**Kick-off: air cylinder for machine builders**

We supply actuators to machine builders, who fit them into their own equipment. Several need a double-acting tie-rod air cylinder that swings on a rear pivot and drives a guided slide. They have fixed hole centres in existing frames, so interchange matters. Plan for 1,000 a year.

**Work**
- Stroke 76.2 mm, at 300 mm/s.
- Moves a 75 kg guided load on 6.9 bar, lifting it straight up on the outstroke. Add 25% for friction, then 50% for speed.
- Pulls at least 900 N at 6.9 bar.
- Safe at 17.2 bar.
- Swings 40° each way.
- Takes 100 N of side force at the rod tip at full stroke.
- Up to 20 double strokes a minute, two shifts, indoors, 5 to 60 °C, on filtered air.
- The machine's shock absorbers normally catch the load. The cylinder's own stops must survive the bare rod at 300 mm/s, and the full load at 70 mm/s during set-up.

**Fit**
- NFPA dimensions for the bore chosen.
- Rear clevis bracket: two 12.7 mm ears made for a 19.05 mm lug, up to 1 mm side play, 12.7 mm pin holes. Ear ends are 12.7 mm in radius; the bracket's base is 19 mm behind the pin's axis. We supply the pin.
- Pin centre to rod shoulder, retracted: 308 mm.
- Rod end: male 3/4-16 UNF, 28.6 mm long.
- Two ports for 1/4 NPT fittings, on the same side.
- Body, without fittings, passes a 70 mm square opening.
- Mass 5 kg at most.

**Service and delivery**
- Rod seals can be changed with hand tools, leaving the barrel on its bracket.
- Ships with ports closed, labelled and tagged.

**Our shop**
We are a machine shop that builds cylinders to order from bar and stocked parts. We have no taper taps, so we cut straight threads only. One fitter assembles each cylinder by hand.

## Design

## What the load asks of the bore and rod

Lifting 75 kg takes 736 N. With 25% for friction and 50% for speed, the push must be 736 × 1.25 × 1.5 = 1,380 N at 6.9 bar. The opening limits the block, and the rod-end thread and the pull bracket the rod.

| Choice | Result | Verdict |
|---|---|---|
| Bore 1.5 in | 1,140 mm² × 0.69 MPa = 787 N | too weak |
| **Bore 2 in** | 2,027 mm² × 0.69 = 1,398 N; block 63.5 mm square | taken |
| Bore 2.5 in | 2,185 N, but the NFPA block is 76 mm square | misses the 70 mm opening |
| Rod 5/8 in | thinner than its own 3/4 in end thread | the gland could not pass over the end |
| **Rod 1 in** | pull 1,520 mm² × 0.69 = 1,049 N | taken |
| Rod 1-3/8 in | pull 737 N | below 900 N |

At 17.2 bar the push is 3,486 N. That is the steady load for the pin, mount, tie rods and rod; end-stop blows come on top. Air acts directly on the piston, so there is no motor or reducer.

## Spending the spare 63.5 mm

Lug, cap, piston, stroke, head, gland and 12.7 mm of bare rod add up to 244.5 mm from pin to rod shoulder. The frames need 308 mm, which leaves 63.5 mm.

| Use of the length | Load on the piston's bearing from 100 N at the tip, full stroke |
|---|---|
| More bare rod outside | 100 × 207.3 / 54.7 = 379 N |
| **Stop tube ahead of the piston** | 100 × 143.8 / 118.2 = 122 N |
| Longer solid piston | about the same, but 0.25 kg against 0.06 kg |

The stop tube keeps piston and gland 118 mm apart, centre to centre, at full stroke. The gland then carries 222 N on a land 22.6 mm long, or 0.39 MPa.

The stop tube also forms the outward stop. Once it sits on the head it would shut the air off from most of the piston, so four 6.35 mm vents near its front keep the whole face open. The stop tube's own seated face still takes no air. With a 0.5 mm chamfer it would cover 239 mm² and leave a pull of (1,520 - 239) × 0.69 = 884 N, short of 900 N, so a 1.5 mm chamfer on its outer edge cuts it to 125 mm².

At the rear stop the piston sits on the cap, round a 38.1 mm relief. The relief alone would give a push of 1,140 × 0.69 = 787 N, and the load needs 934 N to start. Four slots, 12 mm wide and 0.8 mm deep, therefore cross the seat to its rim and leave only 496 mm² shut off from the air.

## Holding the barrel shut

Four 5/16-24 tie rods stand on the NFPA 46.7 mm square. They screw into the pivot mount and carry nuts at the front, so the mount needs no bolts of its own.

At 15 N m each rod pulls about 15 / (0.2 × 0.00794) = 9.4 kN, or 38 kN in all. That is over ten times the 3.5 kN that tries to part the joint. The threads see 9,449 / 37.4 = 253 MPa, and cold-drawn wire yields at 690 MPa.

The tube's ends bear 37,800 / 406 = 93 MPa. Its 3.175 mm wall sees only 1.72 × 50.8 / 6.35 = 14 MPa from pressure, so clamping sets the wall.

Head and cap each have a 50.68 mm boss that enters the tube. It centres the tube and carries an O-ring, squeezed 24%.

## Rod seals that come out from the front

A bearing and seals built into the head would mean pulling the head off to change a rod seal. A cartridge gland avoids that. It carries the wiper, rod cup and bearing land. Its flange sits in the head with 0.07 mm of float on diameter and 0.15 mm of end play, and the retainer traps it. The end play lets the retainer bear on the head alone.

## Rear pivot

A single lug fits the clevis. Its end has a 15.9 mm radius and clears the bracket's base by 3.1 mm. At 40° the plate's corner reaches about 5 mm past the pin's axis, well short of the base at 19 mm.

At 3,486 N the 12.65 mm pin bends to 1,743 × 11.9 / 199 = 104 MPa, and the lug's bore bears 15 MPa.

## Ports without a taper tap

Each port has a straight 1/4-18 NPSC thread with 12 mm of full thread. A taper fitting wedges in it about 6.5 mm deep by hand and seals two turns further, with sealant.

The head port opens into the 3.2 mm clearance round the rod, just behind the gland. The cap port meets a 12.7 mm central passage. At 300 mm/s the piston sweeps 0.61 litre a second, which is 5.7 m/s through the 11.7 mm port drilling.

## Pieces, materials and processes

A thousand a year suits bar stock and machining. The mount is the exception: milled from square bar, about 120 cm³ of steel round its lug would become chips. Steel for the tube, piston and stop tube would add about 0.8 kg and pass the 5 kg limit, so these are aluminium.

| Piece | Material | Process and what it asks |
|---|---|---|
| Head, cap | mild steel S235 | sawn square bar, milled from both ends and the port side |
| Retainer | mild steel S235 | milled from flat bar |
| Tube | aluminium 6063-T6 | precision-drawn stock, faced, hard anodised; the running bore is never cut, only polished after anodising |
| Gland | phosphor bronze | turned in one chucking, so bore and flange run true |
| Piston rod | steel C45 | turned, flats milled, hardened, ground, hard chromed, polished |
| Rod stud | alloy steel 42CrMo4 | threaded from end to end on the bar |
| Piston, stop tube | aluminium 6061-T6 | turned, holes drilled in a jig |
| Tie rod | steel C45 | 7.18 mm wire, threads rolled up to size |
| Pivot mount | ductile iron | sand cast with 1.5° draft on the plate, then milled, tapped and reamed |
| Pivot pin | steel C45 | turned, induction hardened, ground |

The separate rod stud lets a damaged end thread be replaced without a new chromed rod.

**Bought:** two piston cups, rod cup, wiper, three O-rings, PTFE wear band, nuts, washers, retaining rings, port plugs, label and tag. Nitrile seals suit 5 to 60 °C. There are no cables or sensors. The hoses belong to the machine and must follow the swing.

## Building it upright

1. Bond the stud and piston to the rod, fit the piston's wear band and cups, and press on the stop tube.
2. Fit the seals to the gland, and the O-rings to head and cap.
3. Screw the tie rods into the mount with removable thread locker, so they stand while the nuts turn.
4. Slide on the cap and tube, then insert the rod with its piston. The tube's 0.6 × 1.8 mm lead-in eases the cups in.
5. Add head, gland, retainer, washers and nuts. The 10 mm countersinks on the tie-rod holes catch a rod tip up to 1.8 mm off centre.
6. Torque crosswise on a flat plate and test for leaks. Fit plugs, label and tag, and pack the pin and its rings loose.

To change the rod seals, prop the load, shut off the air and vent both ports. Then uncouple the rod end, take off the four nuts and the retainer, and draw the gland out over the stud.

## Check against the brief

| Target | Verdict |
|---|---|
| Stroke 76.2 mm | met, between metal stops |
| 75 kg lifted with margins | met in mid-stroke, where 1,398 N less 1.15 × 9.81 = 11 N for the cylinder's own moving parts leaves 1,387 N against 1,380 N; at the rear stop the slotted seat gives (2,027 - 496) × 0.69 = 1,056 N against 747 × 1.25 = 934 N; the start from the rear stop is to be tested |
| Pull 900 N | 1,049 N in mid-stroke, before seal friction; at the front stop the stop tube's seated face leaves (1,520 - 125) × 0.69 = 963 N, of which seal friction may take 63 N, to be tested |
| 300 mm/s | to be tested with the machine's valve |
| 17.2 bar | stresses are below yield: pin 104 of about 340 MPa, tube 93 of about 170 MPa, at its clamped ends, and tie rods, with clamp and pressure together, (9,449 + 3,486 / 4) / 37.4 = 276 of 690 MPa; proof pressure to be tested |
| Swing 40° each way | met with the stated bracket |
| Side force 100 N | met in gland and piston, 0.39 MPa in the gland; along the pin it also twists the lug with 41 N m, to be tested |
| Duty and temperature | seal life to be tested |
| Stops | about 0.05 J from the bare rod and 0.19 J from the load at 70 mm/s; the blow is estimated at 9 kN, or 72 MPa on the stop tube's seat, to be tested |
| NFPA fit, rod end, 308 mm | met, except that the frames' 308 mm gives the body the NFPA length of a 6 in stroke |
| 1/4 NPT fittings | ports share a side; sealing on straight threads to be tested |
| 70 mm opening | met, 63.5 mm |
| 5 kg | 4.3 kg estimated, to be weighed |
| Rod seals by hand tools | met |
| Shipping | met, with plugs, label and tag |

**Trade-offs**
- There are no cushions. The full load at 300 mm/s carries 3.4 J and must never reach the cylinder's stops.
- Vented, the cylinder holds no position, so a raised load can fall. A spring-applied clamp on the slide's guides, opened by air, must hold it whenever the air fails or is dumped; its force has to be worked out, and the machine needs room for it.
- At the wrench flats only 1.6 mm of steel covers the stud's thread.
- Changing the rod seals also releases the barrel's clamp, so the nuts must be torqued again.
- The pivot has no seal and needs grease.

Holding a raised load when the air fails is still missed: no clamp is chosen yet, and the model below has none. That holds up the cylinder's release, because a load can fall.

design.py (build123d, millimetres) builds the pieces and their assembly, and ends with product, the parts list, where each made piece names the folder of its shop programs. Its other words: bodies: what moves as one, the first standing still; joins: how the copies of a body hold; joints: a tree, each at 0 in the pose drawn; holds_by: the pair that keeps a setting, or hand, or load; loose: taken away before the rest moves; lifted: off the floor for this move; flexible: thin and springy; stops: copies that meet at the end of a range; cables: drawn only; order: each copy with the way it comes from, and how far; show: about six seconds of the product at work; part_of: the larger machine; yearly: how many are made in a year; spec: the ratings, loads, sizes and flows of such a product; drives: what moves each axis; tools: tool points with their payload.

FILE: design.py
"""Double-acting NFPA tie-rod air cylinder: 2 in bore, 1 in rod, 3 in stroke, stop tube, MP4 pivot mount."""

from math import cos, pi, radians, sin, tan

from build123d import *

IN = 25.4

# Every piece of the stack is built along its own z, from the rod end toward the mount. The ports face -y.
BORE = 2 * IN
STROKE = 3 * IN  # net, as sold; the body has the NFPA lengths of a 6 in gross stroke, and stop tube and bosses fill the rest
SWING = 40  # degrees each way that the machine's bracket allows
EDGE = 0.4  # edge break
LEAD_IN = 0.5
THREAD_CHAMFER = 1.2
ROD_THREAD, ROD_PITCH = 3 / 4 * IN, IN / 16  # 3/4-16 UNF
TIE_THREAD, TIE_PITCH = 5 / 16 * IN, IN / 24  # 5/16-24 UNF
# The ports have the pressure-tight straight pipe thread of ASME B1.20.1, pitch diameter 12.35 to 12.62.
# A 1/4 NPT fitting wedges on its flanks 6.5 mm deep by hand, and is tight, with sealant, two turns further.
PORT_THREAD, PORT_PITCH = 13.45, IN / 18

# Head, cap and retainer
SQUARE = 2.5 * IN
HEAD_L = 1.5 * IN
CAP_L = 1 * IN
TIE_SPACING = 1.84 * IN  # NFPA pattern
TIE_HOLE, TIE_MOUTH = 8.4, 10  # countersunk at both ends, to find the standing rods
HEAD_PORT_SETBACK, CAP_PORT_SETBACK = 5 / 8 * IN, 9 / 16 * IN  # from the faces that the tube bears on
PORT_DRILL = 11.7  # 0.06 a side clear of the tight fitting's roots at the mouth; a taper tap takes 7/16 in
PORT_THREAD_L, PORT_MOUTH = 15.5, 14  # 12 of full thread, then the tap's lead
DRILL_POINT = 140  # degrees
GLAND_SEAT_D, GLAND_SEAT_L = 1.625 * IN, 3 / 8 * IN
SEAT_LEAD_L, SEAT_LEAD_ANGLE = 1, 30  # eases the gland's O-ring in
ROD_PASSAGE_D = 1.25 * IN
CAP_PASSAGE_D, CAP_PASSAGE_L = 0.5 * IN, 7 / 8 * IN
RELIEF_D, RELIEF_L = 1.5 * IN, 0.8  # lets air spread behind the piston
SEAT_SLOT_W = 12  # four slots, as deep as the relief, take the air on across the piston's seat
RETAINER_SQUARE, RETAINER_L = 2.45 * IN, 3 / 8 * IN
BOSS_D, BOSS_L = BORE - 0.12, 1 / 4 * IN  # centres the tube by its bore, and carries its O-ring
BOSS_RING_Z = 3.4  # from the face that the tube bears on
RETAINER_CORNER = 0.6
RETAINER_BORE = 1.5 * IN

# O-rings, AS568
CORD = 0.07 * IN
GLAND_RING_ID = 1.489 * IN  # size 029
TUBE_RING_ID = 1.864 * IN  # size 032
RING_DEPTH, RING_WIDTH = 1.35, 2.4  # 24% squeeze, 77% fill
BOSS_GROOVE_D = BORE - 2 * RING_DEPTH

# Piston and stop tube
PISTON_D, PISTON_L = BORE - 0.5, 1.125 * IN
PISTON_LAND = 3
PILOT_D = 1 * IN  # takes the end of the rod, through the hub
CUP_L, CUP_GROOVE_L = 3 / 16 * IN, 5.5
PISTON_CUP_ID = 1.625 * IN
BAND_L, BAND_T, BAND_GAP, BAND_CUT = 1 / 4 * IN, 1 / 16 * IN, 2, 45
BAND_GROOVE_D, BAND_GROOVE_L = BORE - 2 * BAND_T - 0.1, 6.5
SPANNER_D, SPANNER_L, SPANNER_SPACING = 4.8, 6, 1.25 * IN
STOP_D, STOP_BORE, STOP_L = 1.5 * IN, 1.25 * IN, 2.5 * IN
STOP_CHAMFER = 1.5  # narrows the face that sits on the head, where no air can push
STOP_SEAT_D, STOP_SEAT_L = 32.5, 11
HUB_D, HUB_L = STOP_SEAT_D + 0.08, 3 / 8 * IN  # a press fit in the stop tube
VENT_D, VENT_Z, VENTS = 1 / 4 * IN, 8, 4  # keep the whole piston face open to the head port at full stroke

# Tube
TUBE_D = 2.25 * IN  # stock cylinder tube, 2.250 x 2.000 in
TUBE_L = PISTON_L + STOP_L + STROKE + 2 * BOSS_L
TUBE_LEAD, TUBE_LEAD_L = 0.6, 1.8  # eases the piston cups and O-rings in
TUBE_EDGE = 0.2

# Gland
NOSE_D, NOSE_SHOWN = 1.498 * IN, 0.5 * IN  # NFPA pilot
NOSE_L = NOSE_SHOWN + RETAINER_L
NOSE_CHAMFER = 0.8
GLAND_L = 1.5 * IN
FLANGE_D = GLAND_SEAT_D - 0.07  # floats, to line up with the rod
TAIL_D = ROD_PASSAGE_D - 0.3
FLANGE_L = GLAND_SEAT_L - 0.15  # end play, so that the retainer bears on the head alone
GLAND_RING_Z = NOSE_L + GLAND_SEAT_L / 2
GLAND_GROOVE_D = GLAND_SEAT_D - 2 * RING_DEPTH
GLAND_BORE = 1 * IN
MOUTH_D, MOUTH_L = 1.135 * IN, 1.6
WIPER_D, WIPER_L = 1.375 * IN, 5.5
ROD_CUP_D, ROD_CUP_Z = 1.25 * IN, 9.5

# Lip seals
PISTON_LIP, ROD_LIP = 0.4, 0.3  # how far a free lip stands into what it presses on
LIP_BEVEL, HEEL_PLAY, VALLEY_W, WIPER_TIP = 0.5, 0.1, 0.6, 0.6

# Piston rod and stud
ROD_D = GLAND_BORE - 0.06  # ground size: 1 in f7 once chromed, in the gland's H8
ROD_SHOWN = 0.5 * IN
NECK_D, NECK_L, TAPER_L = 31 / 32 * IN, 5 / 16 * IN, 1 / 8 * IN
NECK_CHAMFER = 0.8
FLATS = 7 / 8 * IN
ROD_TURN = 9
SPIGOT_L = 28  # the piston's thread
UNDERCUT_D, UNDERCUT_L, UNDERCUT_R = 16.8, 3.2, 1
STUD_SHOWN = 1.125 * IN
STUD_ENTRY = 7 / 8 * IN
STUD_L = STUD_SHOWN + STUD_ENTRY
TAP_DRILL, STUD_THREAD_L, STUD_HOLE_L = 17.5, 25, 30

# Pivot mount, NFPA MP4
PLATE_L, PLATE_R, PLATE_EDGE_R = 3 / 8 * IN, 1 / 4 * IN, 1
DRAFT = 1.5  # degrees
PIN_D, PIN_Z = 0.5 * IN, 1.125 * IN
LUG_W, LUG_R, LUG_SLOPE, LUG_FILLET = 0.75 * IN, 5 / 8 * IN, 10, 3

# Pivot pin; its rings lie outside the machine's NFPA clevis bracket (CB 3/4 in, CW 1/2 in)
EAR_W, BRACKET_PLAY = 0.5 * IN, 0.05 * IN
PIN_SHAFT_D, PIN_L, PIN_GRIP = PIN_D - 0.05, 2 * IN, LUG_W + 2 * EAR_W + BRACKET_PLAY
CLIP_GROOVE_D, CLIP_GROOVE_L = 0.468 * IN, 1  # for a 1/2 in external retaining ring
CLIP_D, CLIP_T, CLIP_GAP = 14.5, 0.035 * IN, 1.5
CLIP_EAR_D, CLIP_EAR_HOLE, CLIP_EAR_R, CLIP_EAR_ANGLE = 2.9, 1.2, 7.25, 19

# Tie rods, nuts and washers
TIE_D = 7.18  # the blank for rolled 5/16-24 UNF-2A, whose pitch diameter is 7.13 to 7.22
TIE_FRONT_THREAD_L, TIE_REAR_THREAD_L = 19, 14
TIE_PROUD, TIE_CHAMFER = 1, 0.8
TIE_ENTRY = 9  # into the mount
NUT_FLATS, NUT_L = 0.5 * IN, 17 / 64 * IN
NUT_TURNS = (35, 17, 5, 20)  # degrees, as torqued
WASHER_D, WASHER_BORE, WASHER_L = 9 / 16 * IN, 21 / 64 * IN, 1 / 16 * IN  # AN960-516

# Shipping plugs, label and inspection tag
PLUG_FLANGE_D, PLUG_FLANGE_L, PLUG_BORE = 15.6, 0.8, 10.8
PLUG_LEDGE_D, PLUG_LEDGE_Z = 9.8, 3
PLUG_L, PLUG_GRIP_L, PLUG_TIP_D, PLUG_WALL = 10, 4, 10.8, 0.8
LABEL_L, LABEL_W, LABEL_T, LABEL_R, LABEL_X = 70, 30, 0.15, 3, 132.5
TAG_L, TAG_W, TAG_T = 3.75 * IN, 1.875 * IN, 0.3  # No. 3 shipping tag
TAG_CLIP_L, TAG_CLIP_W, TAG_EYE, TAG_HOLE = 12, 9, 12, 5.5
PATCH_D, PATCH_T = 5 / 8 * IN, 0.25
TAG_AT, TAG_YAW, TAG_PITCH, TAG_ROLL = (76.5, -62.5, 14.6), -45.5, 7.4, 5.5
WIRE_D, WIRE_X, WIRE_TWIST = 0.5, 69, 5
WIRE_NECK = [(69, -33, 10.5), (69.5, -38, 12.5), (70, -42, 14.5)]  # twisted shut in front of the tie rod
WIRE_BOW = [(70, -37.5, 16.5), (71, -40, 21), (71.5, -43.5, 24), (72, -48, 23)]
WIRE_TAIL = [(72, -51, 18), (73, -57, 20), (74, -60.5, 17.5)]  # twisted, up to the tag
WIRE_EYE = [(0, 1.2), (5, 1.6), (8.5, 1.4), (9.6, 0)]  # along and off the tag

# Places along the product's x, from the head's front face, with the rod retracted
AXIS_Z = SQUARE / 2
CAP_X = HEAD_L + TUBE_L
MOUNT_X = CAP_X + CAP_L
PIN_X = MOUNT_X + PIN_Z
PISTON_X = CAP_X - BOSS_L - PISTON_L
SHOULDER_X = -NOSE_L - ROD_SHOWN
TIP_X = SHOULDER_X - STUD_SHOWN
NUT_X = -RETAINER_L - WASHER_L - NUT_L
TIE_X = NUT_X - TIE_PROUD
HEAD_PORT_X, CAP_PORT_X = HEAD_L - HEAD_PORT_SETBACK, CAP_X + CAP_PORT_SETBACK
SHANK_L = PISTON_X - SHOULDER_X
ROD_L = SHANK_L + SPIGOT_L
TIE_L = MOUNT_X + TIE_ENTRY - TIE_X
CORNERS = [(sx * TIE_SPACING / 2, sy * TIE_SPACING / 2) for sx in (-1, 1) for sy in (-1, 1)]

UP = (Align.CENTER, Align.CENTER, Align.MIN)


def half_section(*points):
    """A closed outline of (radius, z) points, to be revolved about z."""
    with BuildSketch(Plane.XZ) as outline:
        Polygon(*points, align=None)
    return outline.sketch


def ring_section(inner_d, outer_d, z, length):
    return half_section((inner_d / 2, z), (outer_d / 2, z), (outer_d / 2, z + length), (inner_d / 2, z + length))


def drilled_section(d, depth, z=0):
    """A blind hole from z toward +z, with the drill's point."""
    return half_section((0, z), (d / 2, z), (d / 2, z + depth), (0, z + depth + point_length(d)))


def point_length(d):
    return d / 2 / tan(radians(DRILL_POINT / 2))


def round_edges(part, d, z):
    """The circles of diameter d at height z."""
    return [e for e in part.edges().filter_by(GeomType.CIRCLE) if abs(e.radius - d / 2) < 1e-3 and abs(e.arc_center.Z - z) < 1e-3]


def end_block(side, length, corner=0):
    """A square block with broken edges and the four countersunk tie-rod holes."""
    with BuildPart() as block:
        Box(side, side, length, align=UP)
        if corner:
            chamfer(block.edges().filter_by(Axis.Z), corner)
        chamfer(block.edges().filter_by(Plane.XY), EDGE)
        with Locations(*CORNERS):
            Hole(TIE_HOLE / 2)
        chamfer(round_edges(block, TIE_HOLE, 0) + round_edges(block, TIE_HOLE, length), (TIE_MOUTH - TIE_HOLE) / 2)
    return block.part


def tube_boss(z, way):
    """The boss that enters the tube, with its O-ring's groove and lead-in, rising from z along way."""
    rim, floor, near, far = BOSS_D / 2, BOSS_GROOVE_D / 2, BOSS_RING_Z - RING_WIDTH / 2, BOSS_RING_Z + RING_WIDTH / 2
    outline = [(0, 0), (rim, 0), (rim, near), (floor, near), (floor, far), (rim, far), (rim, BOSS_L - LEAD_IN), (rim - LEAD_IN, BOSS_L), (0, BOSS_L)]
    return half_section(*[(r, z + way * rise) for r, rise in outline][::way])


def port(z):
    """A countersunk 1/4 in pipe port in the -y face, drilled on to the centre line."""
    with BuildPart() as hole:
        with BuildSketch(Plane.XY.offset(z)):
            face, sink = -SQUARE / 2, (PORT_MOUTH - PORT_THREAD) / 2
            Polygon((0, face), (PORT_MOUTH / 2, face), (PORT_THREAD / 2, face + sink), (PORT_THREAD / 2, face + PORT_THREAD_L),
                    (PORT_DRILL / 2, face + PORT_THREAD_L), (PORT_DRILL / 2, 0), (0, point_length(PORT_DRILL)), align=None)
        revolve(axis=Axis((0, 0, z), (0, 1, 0)))
    return hole.part


def make_head():
    with BuildPart() as head:
        add(end_block(SQUARE, HEAD_L))
        revolve(tube_boss(HEAD_L, 1), Axis.Z)
        Hole(ROD_PASSAGE_D / 2)
        seat, lead = GLAND_SEAT_D / 2, SEAT_LEAD_L * tan(radians(SEAT_LEAD_ANGLE))
        revolve(half_section((0, 0), (seat + lead, 0), (seat, SEAT_LEAD_L), (seat, GLAND_SEAT_L), (0, GLAND_SEAT_L)), Axis.Z, mode=Mode.SUBTRACT)
        chamfer(round_edges(head, ROD_PASSAGE_D, GLAND_SEAT_L) + round_edges(head, ROD_PASSAGE_D, HEAD_L + BOSS_L), LEAD_IN)
        add(port(HEAD_PORT_X), mode=Mode.SUBTRACT)
    return head.part


def make_cap():
    with BuildPart() as cap:
        add(end_block(SQUARE, CAP_L))
        revolve(tube_boss(0, -1), Axis.Z)
        with Locations((0, 0, -BOSS_L)):
            Cylinder(RELIEF_D / 2, RELIEF_L, align=UP, mode=Mode.SUBTRACT)
            for slot in ((BORE, SEAT_SLOT_W), (SEAT_SLOT_W, BORE)):
                Box(*slot, RELIEF_L, align=UP, mode=Mode.SUBTRACT)
        revolve(drilled_section(CAP_PASSAGE_D, CAP_PASSAGE_L, -BOSS_L), Axis.Z, mode=Mode.SUBTRACT)
        add(port(CAP_PORT_SETBACK), mode=Mode.SUBTRACT)
    return cap.part


def make_retainer():
    with BuildPart() as plate:
        add(end_block(RETAINER_SQUARE, RETAINER_L, RETAINER_CORNER))
        Hole(RETAINER_BORE / 2)
        chamfer(round_edges(plate, RETAINER_BORE, 0) + round_edges(plate, RETAINER_BORE, RETAINER_L), EDGE)
    return plate.part


def make_tube():
    with BuildPart() as tube:
        inner, outer = BORE / 2, TUBE_D / 2
        revolve(half_section((inner, TUBE_LEAD_L), (inner + TUBE_LEAD, 0), (outer, 0),
                             (outer, TUBE_L), (inner + TUBE_LEAD, TUBE_L), (inner, TUBE_L - TUBE_LEAD_L)), Axis.Z)
        chamfer(round_edges(tube, TUBE_D, 0) + round_edges(tube, TUBE_D, TUBE_L), TUBE_EDGE)
    return tube.part


def make_gland():
    """A cartridge that carries wiper, rod cup and the rod's bearing land."""
    with BuildPart() as gland:
        flange_end = NOSE_L + FLANGE_L
        revolve(half_section((GLAND_BORE / 2, 0), (NOSE_D / 2, 0), (NOSE_D / 2, NOSE_L), (FLANGE_D / 2, NOSE_L), (FLANGE_D / 2, flange_end),
                             (TAIL_D / 2, flange_end), (TAIL_D / 2, GLAND_L), (GLAND_BORE / 2, GLAND_L)), Axis.Z)
        revolve(ring_section(GLAND_GROOVE_D, FLANGE_D, GLAND_RING_Z - RING_WIDTH / 2, RING_WIDTH), Axis.Z, mode=Mode.SUBTRACT)
        Cylinder(MOUTH_D / 2, MOUTH_L, align=UP, mode=Mode.SUBTRACT)
        revolve(ring_section(GLAND_BORE, WIPER_D, MOUTH_L, WIPER_L), Axis.Z, mode=Mode.SUBTRACT)
        revolve(ring_section(GLAND_BORE, ROD_CUP_D, ROD_CUP_Z, CUP_GROOVE_L), Axis.Z, mode=Mode.SUBTRACT)
        chamfer(round_edges(gland, NOSE_D, 0), NOSE_CHAMFER)
        chamfer(round_edges(gland, MOUTH_D, 0), EDGE)
        chamfer(round_edges(gland, FLANGE_D, flange_end) + round_edges(gland, TAIL_D, GLAND_L) + round_edges(gland, GLAND_BORE, GLAND_L), LEAD_IN)
    return gland.part


def make_piston_rod():
    with BuildPart() as rod:
        revolve(half_section((0, 0), (NECK_D / 2, 0), (NECK_D / 2, NECK_L), (ROD_D / 2, NECK_L + TAPER_L), (ROD_D / 2, SHANK_L),
                             (ROD_THREAD / 2, SHANK_L), (ROD_THREAD / 2, ROD_L), (0, ROD_L)), Axis.Z)
        revolve(ring_section(UNDERCUT_D, ROD_THREAD, SHANK_L, UNDERCUT_L), Axis.Z, mode=Mode.SUBTRACT)
        fillet(round_edges(rod, UNDERCUT_D, SHANK_L) + round_edges(rod, UNDERCUT_D, SHANK_L + UNDERCUT_L), UNDERCUT_R)
        revolve(drilled_section(TAP_DRILL, STUD_HOLE_L), Axis.Z, mode=Mode.SUBTRACT)
        Cylinder(ROD_THREAD / 2, STUD_THREAD_L, align=UP, mode=Mode.SUBTRACT)
        chamfer(round_edges(rod, NECK_D, 0), NECK_CHAMFER)
        chamfer(round_edges(rod, ROD_D, SHANK_L) + round_edges(rod, ROD_THREAD, 0), LEAD_IN)
        chamfer(round_edges(rod, ROD_THREAD, ROD_L), THREAD_CHAMFER)
        with Locations(*[(side * (FLATS + ROD_D) / 2, 0) for side in (-1, 1)]):
            Box(ROD_D, ROD_D, NECK_L, align=UP, mode=Mode.SUBTRACT)
    return rod.part


def make_rod_stud():
    with BuildPart() as stud:
        Cylinder(ROD_THREAD / 2, STUD_L, align=UP)
        chamfer(stud.edges().filter_by(GeomType.CIRCLE), THREAD_CHAMFER)
    return stud.part


def piston_grooves():
    """Floor diameter, start and width of the grooves for cup, wear band and cup."""
    return [(PISTON_CUP_ID, PISTON_LAND, CUP_GROOVE_L),
            (BAND_GROOVE_D, (PISTON_L - BAND_GROOVE_L) / 2, BAND_GROOVE_L),
            (PISTON_CUP_ID, PISTON_L - PISTON_LAND - CUP_GROOVE_L, CUP_GROOVE_L)]


def make_piston():
    with BuildPart() as piston:
        revolve(half_section((PILOT_D / 2, -HUB_L), (HUB_D / 2, -HUB_L), (HUB_D / 2, 0), (PISTON_D / 2, 0),
                             (PISTON_D / 2, PISTON_L), (ROD_THREAD / 2, PISTON_L), (ROD_THREAD / 2, 0), (PILOT_D / 2, 0)), Axis.Z)
        for d, z in ((PILOT_D, -HUB_L), (HUB_D, -HUB_L), (PISTON_D, 0), (PISTON_D, PISTON_L), (ROD_THREAD, 0), (ROD_THREAD, PISTON_L)):
            chamfer(round_edges(piston, d, z), LEAD_IN)
        for floor_d, z, width in piston_grooves():
            revolve(ring_section(floor_d, PISTON_D, z, width), Axis.Z, mode=Mode.SUBTRACT)
        with Locations((0, 0, PISTON_L)), PolarLocations(SPANNER_SPACING / 2, 2):
            Hole(SPANNER_D / 2, SPANNER_L)
    return piston.part


def make_stop_tube():
    with BuildPart() as tube:
        Cylinder(STOP_D / 2, STOP_L, align=UP)
        Hole(STOP_BORE / 2)
        with Locations((0, 0, STOP_L)):
            Hole(STOP_SEAT_D / 2, STOP_SEAT_L)
        chamfer(round_edges(tube, STOP_D, 0), STOP_CHAMFER)
        for d, z in ((STOP_BORE, 0), (STOP_D, STOP_L), (STOP_SEAT_D, STOP_L)):
            chamfer(round_edges(tube, d, z), LEAD_IN)
        with Locations((0, 0, VENT_Z)), PolarLocations(STOP_BORE / 2, VENTS):
            Cylinder(VENT_D / 2, STOP_D / 2, rotation=(0, 90, 0), mode=Mode.SUBTRACT)
    return tube.part


def make_tie_rod():
    with BuildPart() as rod:
        Cylinder(TIE_D / 2, TIE_L, align=UP)
        Cylinder(TIE_THREAD / 2, TIE_FRONT_THREAD_L, align=UP)
        with Locations((0, 0, TIE_L - TIE_REAR_THREAD_L)):
            Cylinder(TIE_THREAD / 2, TIE_REAR_THREAD_L, align=UP)
        chamfer(round_edges(rod, TIE_THREAD, 0) + round_edges(rod, TIE_THREAD, TIE_L), TIE_CHAMFER)
    return rod.part


def mount_plate():
    with BuildPart() as plate:
        with BuildSketch():
            RectangleRounded(SQUARE, SQUARE, PLATE_R)
        extrude(amount=PLATE_L, taper=DRAFT)
        fillet(plate.edges().group_by(Axis.Z)[-1], PLATE_EDGE_R)
    return plate.part


def lug_outline():
    """Round about the pin, with flanks that spread toward the plate."""
    x, z = LUG_R * cos(radians(LUG_SLOPE)), PIN_Z + LUG_R * sin(radians(LUG_SLOPE))
    foot = x + (z - PLATE_L) * tan(radians(LUG_SLOPE))
    with BuildSketch(Plane.XZ) as outline:
        with BuildLine():
            Polyline((x, z), (foot, PLATE_L), (-foot, PLATE_L), (-x, z))
            ThreePointArc((-x, z), (0, PIN_Z + LUG_R), (x, z))
        make_face()
    return outline.sketch


def lug_root(part):
    return max(part.faces().filter_by(Plane.XY).filter_by_position(Axis.Z, PLATE_L - 0.01, PLATE_L + 0.01), key=lambda f: f.area).inner_wires()[0].edges()


def make_pivot_mount():
    with BuildPart() as mount:
        add(mount_plate())
        extrude(lug_outline(), amount=LUG_W / 2, both=True)
        fillet(lug_root(mount), LUG_FILLET)
        with Locations(*[Plane((0, side * LUG_W / 2, PIN_Z), z_dir=(0, side, 0)) for side in (-1, 1)]):
            CounterSinkHole(PIN_D / 2, PIN_D / 2 + LEAD_IN, counter_sink_angle=90)
        with Locations(Plane.XY.rotated((180, 0, 0))), Locations(*CORNERS):
            CounterSinkHole(TIE_THREAD / 2, TIE_THREAD / 2 + EDGE, counter_sink_angle=90)
    return mount.part


def make_pivot_pin():
    with BuildPart() as pin:
        Cylinder(PIN_SHAFT_D / 2, PIN_L)
        chamfer(pin.edges().filter_by(GeomType.CIRCLE), EDGE)
        for z in (PIN_GRIP / 2, -PIN_GRIP / 2 - CLIP_GROOVE_L):
            revolve(ring_section(CLIP_GROOVE_D, PIN_SHAFT_D, z, CLIP_GROOVE_L), Axis.Z, mode=Mode.SUBTRACT)
    return pin.part


def make_retaining_ring():
    with BuildPart() as ring:
        with BuildSketch():
            Circle(CLIP_D / 2)
            with PolarLocations(CLIP_EAR_R, 2, 180 - CLIP_EAR_ANGLE, 2 * CLIP_EAR_ANGLE, endpoint=True):
                Circle(CLIP_EAR_D / 2)
                Circle(CLIP_EAR_HOLE / 2, mode=Mode.SUBTRACT)
            Circle(CLIP_GROOVE_D / 2, mode=Mode.SUBTRACT)
            Rectangle(CLIP_D, CLIP_GAP, align=(Align.MAX, Align.CENTER), mode=Mode.SUBTRACT)
        extrude(amount=CLIP_T / 2, both=True)
    return ring.part


def u_cup(inner_d, outer_d, lip):
    """A lip seal for a groove between these diameters: heel at z = 0, open toward +z, lips drawn free."""
    inner, outer = inner_d / 2, outer_d / 2
    middle, lip_t = (inner + outer) / 2, (outer - inner) / 3
    with BuildPart() as cup:
        revolve(half_section((inner + HEEL_PLAY, 0), (outer - HEEL_PLAY, 0), (outer - HEEL_PLAY, CUP_L / 3),
                             (outer + lip, CUP_L - LIP_BEVEL), (outer + lip - lip_t, CUP_L),
                             (middle + VALLEY_W / 2, CUP_L / 2), (middle - VALLEY_W / 2, CUP_L / 2),
                             (inner - lip + lip_t, CUP_L), (inner - lip, CUP_L - LIP_BEVEL), (inner + HEEL_PLAY, CUP_L / 3)), Axis.Z)
    return cup.part


def make_piston_cup():
    return u_cup(PISTON_CUP_ID, BORE, PISTON_LIP)


def make_rod_cup():
    return u_cup(ROD_D, ROD_CUP_D, ROD_LIP)


def make_wiper():
    """A cup that fills its groove from z = 0, with a scraping lip that reaches out into the gland's mouth."""
    rod, tip = ROD_D / 2, -MOUTH_L / 2
    with BuildPart() as wiper:
        add(u_cup(ROD_D, WIPER_D, ROD_LIP))
        revolve(half_section((rod - ROD_LIP, tip), (rod + WIPER_TIP, tip), (MOUTH_D / 2 - HEEL_PLAY, 0), (rod + HEEL_PLAY, 0)), Axis.Z)
    return wiper.part


def make_wear_band():
    with BuildPart() as band:
        revolve(ring_section(BAND_GROOVE_D, BAND_GROOVE_D + 2 * BAND_T, -BAND_L / 2, BAND_L), Axis.Z)
        with Locations((BORE / 2, 0, 0)):
            Box(4 * BAND_T, BAND_GAP, 2 * BAND_L, rotation=(BAND_CUT, 0, 0), mode=Mode.SUBTRACT)
    return band.part


def o_ring(inner_d):
    with BuildPart() as ring:
        Torus((inner_d + CORD) / 2, CORD / 2)
    return ring.part


def make_gland_o_ring():
    return o_ring(GLAND_RING_ID)


def make_tube_o_ring():
    return o_ring(TUBE_RING_ID)


def make_nut():
    with BuildPart() as nut:
        with BuildSketch():
            RegularPolygon(NUT_FLATS / 2, 6, major_radius=False, rotation=30)
        extrude(amount=NUT_L)
        face, corner = NUT_FLATS / 2 - 0.2, NUT_FLATS / 2 / cos(radians(30)) + 0.1
        drop, bore = (corner - face) * tan(radians(30)), TIE_THREAD / 2
        revolve(half_section((bore, EDGE), (bore + EDGE, 0), (face, 0), (corner, drop),
                             (corner, NUT_L - drop), (face, NUT_L), (bore + EDGE, NUT_L), (bore, NUT_L - EDGE)), Axis.Z, mode=Mode.INTERSECT)
    return nut.part


def make_washer():
    with BuildPart() as washer:
        revolve(ring_section(WASHER_BORE, WASHER_D, 0, WASHER_L), Axis.Z)
    return washer.part


def make_port_plug():
    """A tapered cup with a ledge inside; its flange lies on z = 0."""
    with BuildPart() as plug:
        revolve(half_section((PLUG_BORE / 2, -PLUG_FLANGE_L), (PLUG_FLANGE_D / 2, -PLUG_FLANGE_L), (PLUG_FLANGE_D / 2, 0), (PORT_THREAD / 2, 0),
                             (PORT_THREAD / 2, PLUG_GRIP_L), (PLUG_TIP_D / 2, PLUG_L), (0, PLUG_L), (0, PLUG_L - PLUG_WALL),
                             (PLUG_TIP_D / 2 - PLUG_WALL, PLUG_L - PLUG_WALL), (PLUG_LEDGE_D / 2, PLUG_LEDGE_Z), (PLUG_BORE / 2, PLUG_LEDGE_Z)), Axis.Z)
        fillet(plug.edges().filter_by(GeomType.CIRCLE).group_by(Axis.Z)[0], EDGE)
    return plug.part


def make_label():
    with BuildPart() as label:
        revolve(ring_section(TUBE_D, TUBE_D + 2 * LABEL_T, -LABEL_L, 2 * LABEL_L), Axis.Z)
        with BuildSketch(Plane.XZ):
            RectangleRounded(LABEL_W, LABEL_L, LABEL_R)
        extrude(amount=TUBE_D, mode=Mode.INTERSECT)
    return label.part


def make_tag():
    with BuildPart() as tag:
        with BuildSketch():
            half = TAG_W / 2
            Polygon((0, TAG_CLIP_W - half), (TAG_CLIP_L, -half), (TAG_L, -half), (TAG_L, half), (TAG_CLIP_L, half), (0, half - TAG_CLIP_W), align=None)
            with Locations((TAG_EYE, 0)):
                Circle(TAG_HOLE / 2, mode=Mode.SUBTRACT)
        extrude(amount=TAG_T)
    return tag.part


def make_tag_patch():
    with BuildPart() as patch:
        revolve(ring_section(TAG_HOLE, PATCH_D, 0, PATCH_T), Axis.Z)
    return patch.part


def station(x, turn=0):
    """On the centre line at x, with the piece's z toward the mount."""
    return Location((x, 0, AXIS_Z), (0, 90, 0)) * Location((0, 0, 0), (0, 0, turn))


def at_corners(x, turns=(0, 0, 0, 0)):
    return [station(x) * Location((*corner, 0), (0, 0, turn)) for corner, turn in zip(CORNERS, turns)]


def in_port(x):
    return Location((x, -SQUARE / 2, AXIS_Z), (-90, 0, 0))


ON_PIN = Location((PIN_X, 0, AXIS_Z), (-90, 0, 0))
FLIP = Location((0, 0, 0), (180, 0, 0))
TAG_PLACE = Location(TAG_AT) * Rot(Z=TAG_YAW) * Rot(Y=TAG_PITCH) * Rot(X=TAG_ROLL)


def thread(male, d, pitch, start, end):
    return {"male": male, "d": d, "pitch": pitch, "from": start, "to": end}


def port_thread(z):
    return thread(False, PORT_THREAD, PORT_PITCH, [0, -SQUARE / 2, z], [0, PORT_THREAD_L - SQUARE / 2, z])


def copies(name, count=4):
    return [f"{name}-{k + 1}" for k in range(count)]


def twisted(points, side):
    """One of two strands that wind round each other along these points."""
    path = Spline(*points)
    steps = round(4 * path.length / WIRE_TWIST)
    turns = [(path @ (k / steps), path % (k / steps), k * pi / 2) for k in range(steps + 1)]
    return [at + (way.cross(Vector(1, 0, 0)).normalized() * cos(turn) + Vector(sin(turn), 0, 0)) * (side * WIRE_D / 2) for at, way, turn in turns]


def wire(points):
    ways = [(after - before).normalized() for before, after in zip(points[:1] + points, points[1:] + points[-1:])]
    return {"d": WIRE_D, "finish": "zinc steel", "through": [["barrel", [round(v, 2) for v in at], [round(v, 2) for v in way]] for at, way in zip(points, ways)]}


def tag_wire():
    """Both legs of the tag's wire, up to its eye: one goes round the lower near tie rod, the other is twisted onto it."""
    rod, reach = Vector(WIRE_X, -TIE_SPACING / 2, AXIS_Z - TIE_SPACING / 2), (TIE_D + WIRE_D) / 2 + 0.1
    loop = [rod + Vector(0, -cos(radians(a)), sin(radians(a))) * reach for a in range(335, 60, -45)]
    over, under = ([(TAG_PLACE * Location((x, 0, TAG_T / 2 + side * z))).position for x, z in WIRE_EYE] for side in (1, -1))
    return [wire([*twisted(WIRE_NECK, -1)[::-1], *loop, *twisted(WIRE_NECK, 1), *twisted(WIRE_TAIL, 1), *over]),
            wire([Vector(WIRE_NECK[1]), *map(Vector, WIRE_BOW), *twisted(WIRE_TAIL, -1), *under])]


if __name__ == "__main__":
    tie_rod, nut, washer, plug = make_tie_rod(), make_nut(), make_washer(), make_port_plug()
    cup, tube_ring, clip, patch = make_piston_cup(), make_tube_o_ring(), make_retaining_ring(), make_tag_patch()
    assembly = Compound(children=[
        station(MOUNT_X) * make_pivot_mount(),  # Pivot mount-1
        ON_PIN * make_pivot_pin(),  # Pivot pin-1
        *[ON_PIN * Location((0, 0, side * (PIN_GRIP + CLIP_GROOVE_L) / 2), (0, 0, -90)) * clip for side in (-1, 1)],  # Retaining ring
        station(CAP_X) * make_cap(),  # Cap-1
        station(HEAD_L) * make_tube(),  # Tube-1
        station(0) * make_head(),  # Head-1
        station(-RETAINER_L) * make_retainer(),  # Retainer-1
        station(-NOSE_L) * make_gland(),  # Gland-1
        station(-NOSE_L + MOUTH_L) * make_wiper(),  # Wiper-1
        station(-NOSE_L + ROD_CUP_Z) * make_rod_cup(),  # Rod cup-1
        station(-NOSE_L + GLAND_RING_Z) * make_gland_o_ring(),  # Gland O-ring-1
        station(HEAD_L + BOSS_RING_Z) * tube_ring,  # Tube O-ring-1
        station(CAP_X - BOSS_RING_Z) * tube_ring,  # Tube O-ring-2
        *[place * tie_rod for place in at_corners(TIE_X)],  # Tie rod
        *[place * washer for place in at_corners(NUT_X + NUT_L)],  # Washer
        *[place * nut for place in at_corners(NUT_X, [-turn for turn in NUT_TURNS])],  # Nut
        station(SHOULDER_X, ROD_TURN) * make_piston_rod(),  # Piston rod-1
        station(TIP_X) * make_rod_stud(),  # Rod stud-1
        station(PISTON_X) * make_piston(),  # Piston-1
        station(PISTON_X + PISTON_LAND + CUP_GROOVE_L) * FLIP * cup,  # Piston cup-1
        station(PISTON_X + PISTON_L - PISTON_LAND - CUP_GROOVE_L) * cup,  # Piston cup-2
        station(PISTON_X + PISTON_L / 2, 180) * make_wear_band(),  # Wear band-1
        station(PISTON_X - STOP_L) * make_stop_tube(),  # Stop tube-1
        in_port(HEAD_PORT_X) * plug,  # Port plug-1
        in_port(CAP_PORT_X) * plug,  # Port plug-2
        station(LABEL_X) * make_label(),  # Label-1
        TAG_PLACE * make_tag(),  # Tag-1
        *[TAG_PLACE * Location((TAG_EYE, 0, z)) * patch for z in (TAG_T, -PATCH_T)],  # Tag patch
    ])

FRONT, PORT_SIDE = [-1, 0, 0], [0, -1, 0]
WORKING_BAR, RATED_BAR = 6.9, 17.2  # 100 and 250 psi
PUSH_PER_BAR = pi / 4 * BORE**2 / 10
BLACK, RUBBER = "blackened steel", "black rubber"

product = {
    "name": "Tie-rod air cylinder, 2 in bore, 3 in stroke, pivot mount",
    "yearly": 1000,
    "pieces": {
        "Head": {"folder": "head", "material": "mild steel S235", "finish": BLACK, "threads": [port_thread(HEAD_PORT_X)]},
        "Cap": {"folder": "cap", "material": "mild steel S235", "finish": BLACK, "threads": [port_thread(CAP_PORT_SETBACK)]},
        "Retainer": {"folder": "retainer", "material": "mild steel S235", "finish": BLACK},
        "Tube": {"folder": "tube", "material": "aluminium 6063-T6", "finish": "aluminium"},  # clear hard anodised; bore polished to Ra 0.3
        "Gland": {"folder": "gland", "material": "phosphor bronze", "finish": "bronze"},  # SAE 660 bearing bronze
        "Piston rod": {"folder": "piston_rod", "material": "steel C45", "finish": "chrome",
                       "threads": [thread(False, ROD_THREAD, ROD_PITCH, [0, 0, 0], [0, 0, STUD_THREAD_L]),
                                   thread(True, ROD_THREAD, ROD_PITCH, [0, 0, SHANK_L + UNDERCUT_L], [0, 0, ROD_L])]},
        "Rod stud": {"folder": "rod_stud", "material": "alloy steel 42CrMo4", "finish": BLACK,
                     "threads": [thread(True, ROD_THREAD, ROD_PITCH, [0, 0, 0], [0, 0, STUD_L])]},
        "Piston": {"folder": "piston", "material": "aluminium 6061-T6", "finish": "aluminium",
                   "threads": [thread(False, ROD_THREAD, ROD_PITCH, [0, 0, 0], [0, 0, PISTON_L])]},
        "Stop tube": {"folder": "stop_tube", "material": "aluminium 6061-T6", "finish": "aluminium"},
        # Tie rods are cold-drawn wire of 690 MPa yield
        "Tie rod": {"folder": "tie_rod", "material": "steel C45", "finish": BLACK,
                    "threads": [thread(True, TIE_THREAD, TIE_PITCH, [0, 0, 0], [0, 0, TIE_FRONT_THREAD_L]),
                                thread(True, TIE_THREAD, TIE_PITCH, [0, 0, TIE_L - TIE_REAR_THREAD_L], [0, 0, TIE_L])]},
        "Pivot mount": {"folder": "pivot_mount", "material": "ductile iron", "finish": BLACK,
                        "threads": [thread(False, TIE_THREAD, TIE_PITCH, [x, y, 0], [x, y, PLATE_L]) for x, y in CORNERS]},
        "Pivot pin": {"folder": "pivot_pin", "material": "steel C45", "finish": BLACK},
        "Retaining ring": {"bought": "external retaining ring 1/2 in, ASME B18.27 NA1", "material": "spring steel", "finish": BLACK, "grams": 0.4, "flexible": True},
        "Nut": {"bought": "hex nut 5/16-24 UNF, SAE grade 8", "material": "steel", "finish": BLACK, "grams": 5,
                "threads": [thread(False, TIE_THREAD, TIE_PITCH, [0, 0, 0], [0, 0, NUT_L])]},
        "Washer": {"bought": "flat washer AN960-516", "material": "steel", "finish": BLACK, "grams": 1},
        "Piston cup": {"bought": "U-cup lip seal 1-5/8 x 2 x 3/16 in, NBR 80", "material": "rubber NBR", "finish": RUBBER, "grams": 3},
        "Rod cup": {"bought": "U-cup lip seal 1 x 1-1/4 x 3/16 in, carboxylated NBR 80", "material": "rubber NBR", "finish": RUBBER, "grams": 1.4},
        "Wiper": {"bought": "double-lip rod wiper 1 x 1-3/8 in, NBR 80", "material": "rubber NBR", "finish": RUBBER, "grams": 2.4},
        "Wear band": {"bought": "split wear ring 2 x 1/4 x 1/16 in, filled PTFE", "material": "PTFE", "finish": "#5a4a3a plastic", "grams": 3.4, "flexible": True},
        "Gland O-ring": {"bought": f"ORING {GLAND_RING_ID:.2f}x{CORD:.2f}", "material": "rubber NBR"},
        "Tube O-ring": {"bought": f"ORING {TUBE_RING_ID:.2f}x{CORD:.2f}", "material": "rubber NBR"},
        "Port plug": {"bought": "tapered shipping plug for 1/4 NPT", "material": "LDPE", "finish": "#1a7fc1 plastic", "grams": 0.5},
        "Label": {"bought": "self-adhesive film label 70 x 32", "material": "PET", "finish": "white plastic", "grams": 0.4},
        "Tag": {"bought": "shipping tag No. 3 with eyelet patches", "material": "card", "finish": "#a88f68 card", "grams": 1},
        "Tag patch": {"bought": "shipping tag No. 3 with eyelet patches", "material": "card", "finish": "#c4553a card", "grams": 0.04},
    },
    "bodies": {
        # In use the machine's bracket, which is no part of the cylinder, holds the pin and centres the lug on it
        "pin": ["Pivot pin-1", *copies("Retaining ring", 2)],
        "barrel": ["Pivot mount-1", "Cap-1", "Tube-1", "Head-1", "Retainer-1", "Gland-1", "Wiper-1", "Rod cup-1", "Gland O-ring-1",
                   *copies("Tube O-ring", 2), *copies("Tie rod"), *copies("Washer"), *copies("Nut"), "Label-1", "Tag-1", *copies("Tag patch", 2)],
        "rod": ["Piston rod-1", "Rod stud-1", "Piston-1", *copies("Piston cup", 2), "Wear band-1", "Stop tube-1"],
        "head plug": ["Port plug-1"],
        "cap plug": ["Port plug-2"],
    },
    "joins": [
        ["Piston-1", "Piston rod-1", "glue"],  # anaerobic adhesive locks and seals the thread
        ["Rod stud-1", "Piston rod-1", "glue"],  # anaerobic adhesive locks the thread
        *[[tie_copy, "Pivot mount-1", "glue"] for tie_copy in copies("Tie rod")],  # removable thread locker, so that they stand while the nuts turn
        ["Stop tube-1", "Piston-1", "press"],
        ["Label-1", "Tube-1", "glue"],
        *[[patch_copy, "Tag-1", "glue"] for patch_copy in copies("Tag patch", 2)],
    ],
    "joints": [
        {"name": "pivot", "type": "hinge", "on": "pin", "moves": "barrel", "at": [PIN_X, 0, AXIS_Z], "axis": [0, 1, 0],
         "holds_by": "load", "lifted": True},  # no stop of its own; in use the bracket ends the swing at SWING each way
        {"name": "stroke", "type": "slide", "on": "barrel", "moves": "rod", "at": [0, 0, AXIS_Z], "axis": FRONT,
         "range": [0, STROKE]},  # nothing keys the rod, so it can also spin all round
        # The plugs stick by friction, and are pulled out before the hoses go in
        {"name": "head plug", "type": "slide", "on": "barrel", "moves": "head plug", "at": [HEAD_PORT_X, -SQUARE / 2, AXIS_Z],
         "axis": PORT_SIDE, "range": [0, 2 * PLUG_L], "loose": True},
        {"name": "cap plug", "type": "slide", "on": "barrel", "moves": "cap plug", "at": [CAP_PORT_X, -SQUARE / 2, AXIS_Z],
         "axis": PORT_SIDE, "range": [0, 2 * PLUG_L], "loose": True},
    ],
    # Sold without cushions, so the stops are metal on metal. They take 0.2 J: the bare rod at full speed, or the full payload at 70 mm/s.
    # A payload that runs faster is caught by the machine's own shock absorbers, just short of each end.
    "stops": [
        {"joint": "stroke", "at": 0, "between": ["Piston-1", "Cap-1"]},
        {"joint": "stroke", "at": STROKE, "between": ["Stop tube-1", "Head-1"]},
    ],
    # These are the pushing forces, without seal friction; the rod pulls with three quarters of them
    "drives": [{"joint": "stroke", "by": ["Tube-1", "Piston-1"], "rated": round(WORKING_BAR * PUSH_PER_BAR), "peak": round(RATED_BAR * PUSH_PER_BAR),
                "speed": 300, "brake": False}],
    "tools": [{"on": "Rod stud-1", "at": [TIP_X, 0, AXIS_Z], "payload_kg": 75}],  # along the rod, on the machine's own guides
    # Supply: filtered air, 6.9 bar working and 17.2 bar at most, from the machine's five-port valve to the two ports.
    # The cap port extends the rod and the head port retracts it; the machine's dump valve is the stop.
    # There is no rail, motor, brake, encoder or sensor. The only wire ties the inspection tag on.
    "cables": tag_wire(),
    # Cups, wiper, O-rings, wear band and retaining rings are stretched or folded into their grooves, not pushed straight in
    "order": [
        {"group": "rod", "steps": [
            {"put": ["Piston rod-1"]},
            {"put": ["Rod stud-1"], "from": FRONT, "travel": 30},
            {"put": ["Piston-1"], "from": [1, 0, 0], "travel": 40},
            {"put": ["Wear band-1"], "from": [1, 0, 0], "travel": 25},
            {"put": ["Piston cup-1"], "from": FRONT, "travel": 270},
            {"put": ["Piston cup-2"], "from": [1, 0, 0], "travel": 15},
            {"put": ["Stop tube-1"], "from": FRONT, "travel": 270}]},
        {"group": "gland", "steps": [
            {"put": ["Gland-1"]},
            {"put": ["Rod cup-1"], "from": FRONT, "travel": 20},
            {"put": ["Wiper-1"], "from": FRONT, "travel": 10},
            {"put": ["Gland O-ring-1"], "from": [1, 0, 0], "travel": 15}]},
        {"group": "head", "steps": [
            {"put": ["Head-1"]},
            {"put": ["Tube O-ring-1"], "from": [1, 0, 0], "travel": 10}]},
        {"group": "cap", "steps": [
            {"put": ["Cap-1"]},
            {"put": ["Tube O-ring-2"], "from": FRONT, "travel": 10}]},
        {"put": ["Pivot mount-1"]},
        {"put": copies("Tie rod"), "from": FRONT, "travel": 20},
        {"put": ["@cap"], "from": FRONT, "travel": 270},
        {"put": ["Tube-1"], "from": FRONT, "travel": 245},
        {"put": ["@rod"], "from": FRONT, "travel": 240},
        {"put": ["@head"], "from": FRONT, "travel": 115},
        {"put": ["@gland"], "from": FRONT, "travel": 90},
        {"put": ["Retainer-1"], "from": FRONT, "travel": 70},
        {"put": copies("Washer"), "from": FRONT, "travel": 20},
        {"put": copies("Nut"), "from": FRONT, "travel": 20},  # 15 N m, crosswise, on a flat plate
        {"put": ["Pivot pin-1"], "from": PORT_SIDE, "travel": 45},
        {"put": ["Retaining ring-1"], "from": PORT_SIDE, "travel": 10},
        {"put": ["Retaining ring-2"], "from": [0, 1, 0], "travel": 10},
        {"put": copies("Port plug", 2), "from": PORT_SIDE, "travel": 20},
        {"put": ["Label-1"], "from": PORT_SIDE, "travel": 20},
        # The tag is bought with its patches already on
        {"group": "tag", "steps": [
            {"put": ["Tag-1"]},
            {"put": ["Tag patch-1"], "from": [0, 0, 1], "travel": 10},
            {"put": ["Tag patch-2"], "from": [0, 0, -1], "travel": 10}]},
        {"put": ["@tag"], "from": PORT_SIDE, "travel": 20},
    ],
    "show": [
        {"move": {"head plug": 2 * PLUG_L, "cap plug": 2 * PLUG_L}, "seconds": 0.8},
        {"move": {"stroke": STROKE}, "seconds": 1},
        {"move": {"stroke": 0}, "seconds": 1},
        {"move": {"stroke": STROKE, "pivot": SWING}, "seconds": 1.5},
        {"move": {"stroke": 0, "pivot": 0}, "seconds": 1.5},
    ],
    "part_of": "machine with a clevis bracket for an NFPA MP4 lug, and guides and shock absorbers for its load",
    "spec": {
        "grams": 4300,
        "size": [PIN_X + LUG_R - TIP_X, None, SQUARE],
        "mates": [["Head-1", "1/4 NPT"], ["Cap-1", "1/4 NPT"], ["Rod stud-1", "3/4-16"]],
        "loads": [{"in": "Tube-1", "bar": RATED_BAR}, {"joint": "stroke", "newtons": round(RATED_BAR * PUSH_PER_BAR)}],
        "flows": [{"of": "air", "bar": RATED_BAR, "in": [CAP_PORT_X, 1 - SQUARE / 2, AXIS_Z], "out": [CAP_X - BOSS_L + RELIEF_L / 2, RELIEF_D / 3, AXIS_Z],
                   "open": {"cap plug": 2 * PLUG_L, "stroke": STROKE}, "bore": 8},
                  {"of": "air", "bar": RATED_BAR, "in": [HEAD_PORT_X, 1 - SQUARE / 2, AXIS_Z], "out": [HEAD_L + STROKE / 2, (BORE + STOP_D) / 4, AXIS_Z],
                   "open": {"head plug": 2 * PLUG_L, "stroke": 0}, "bore": 3}],
    },
}
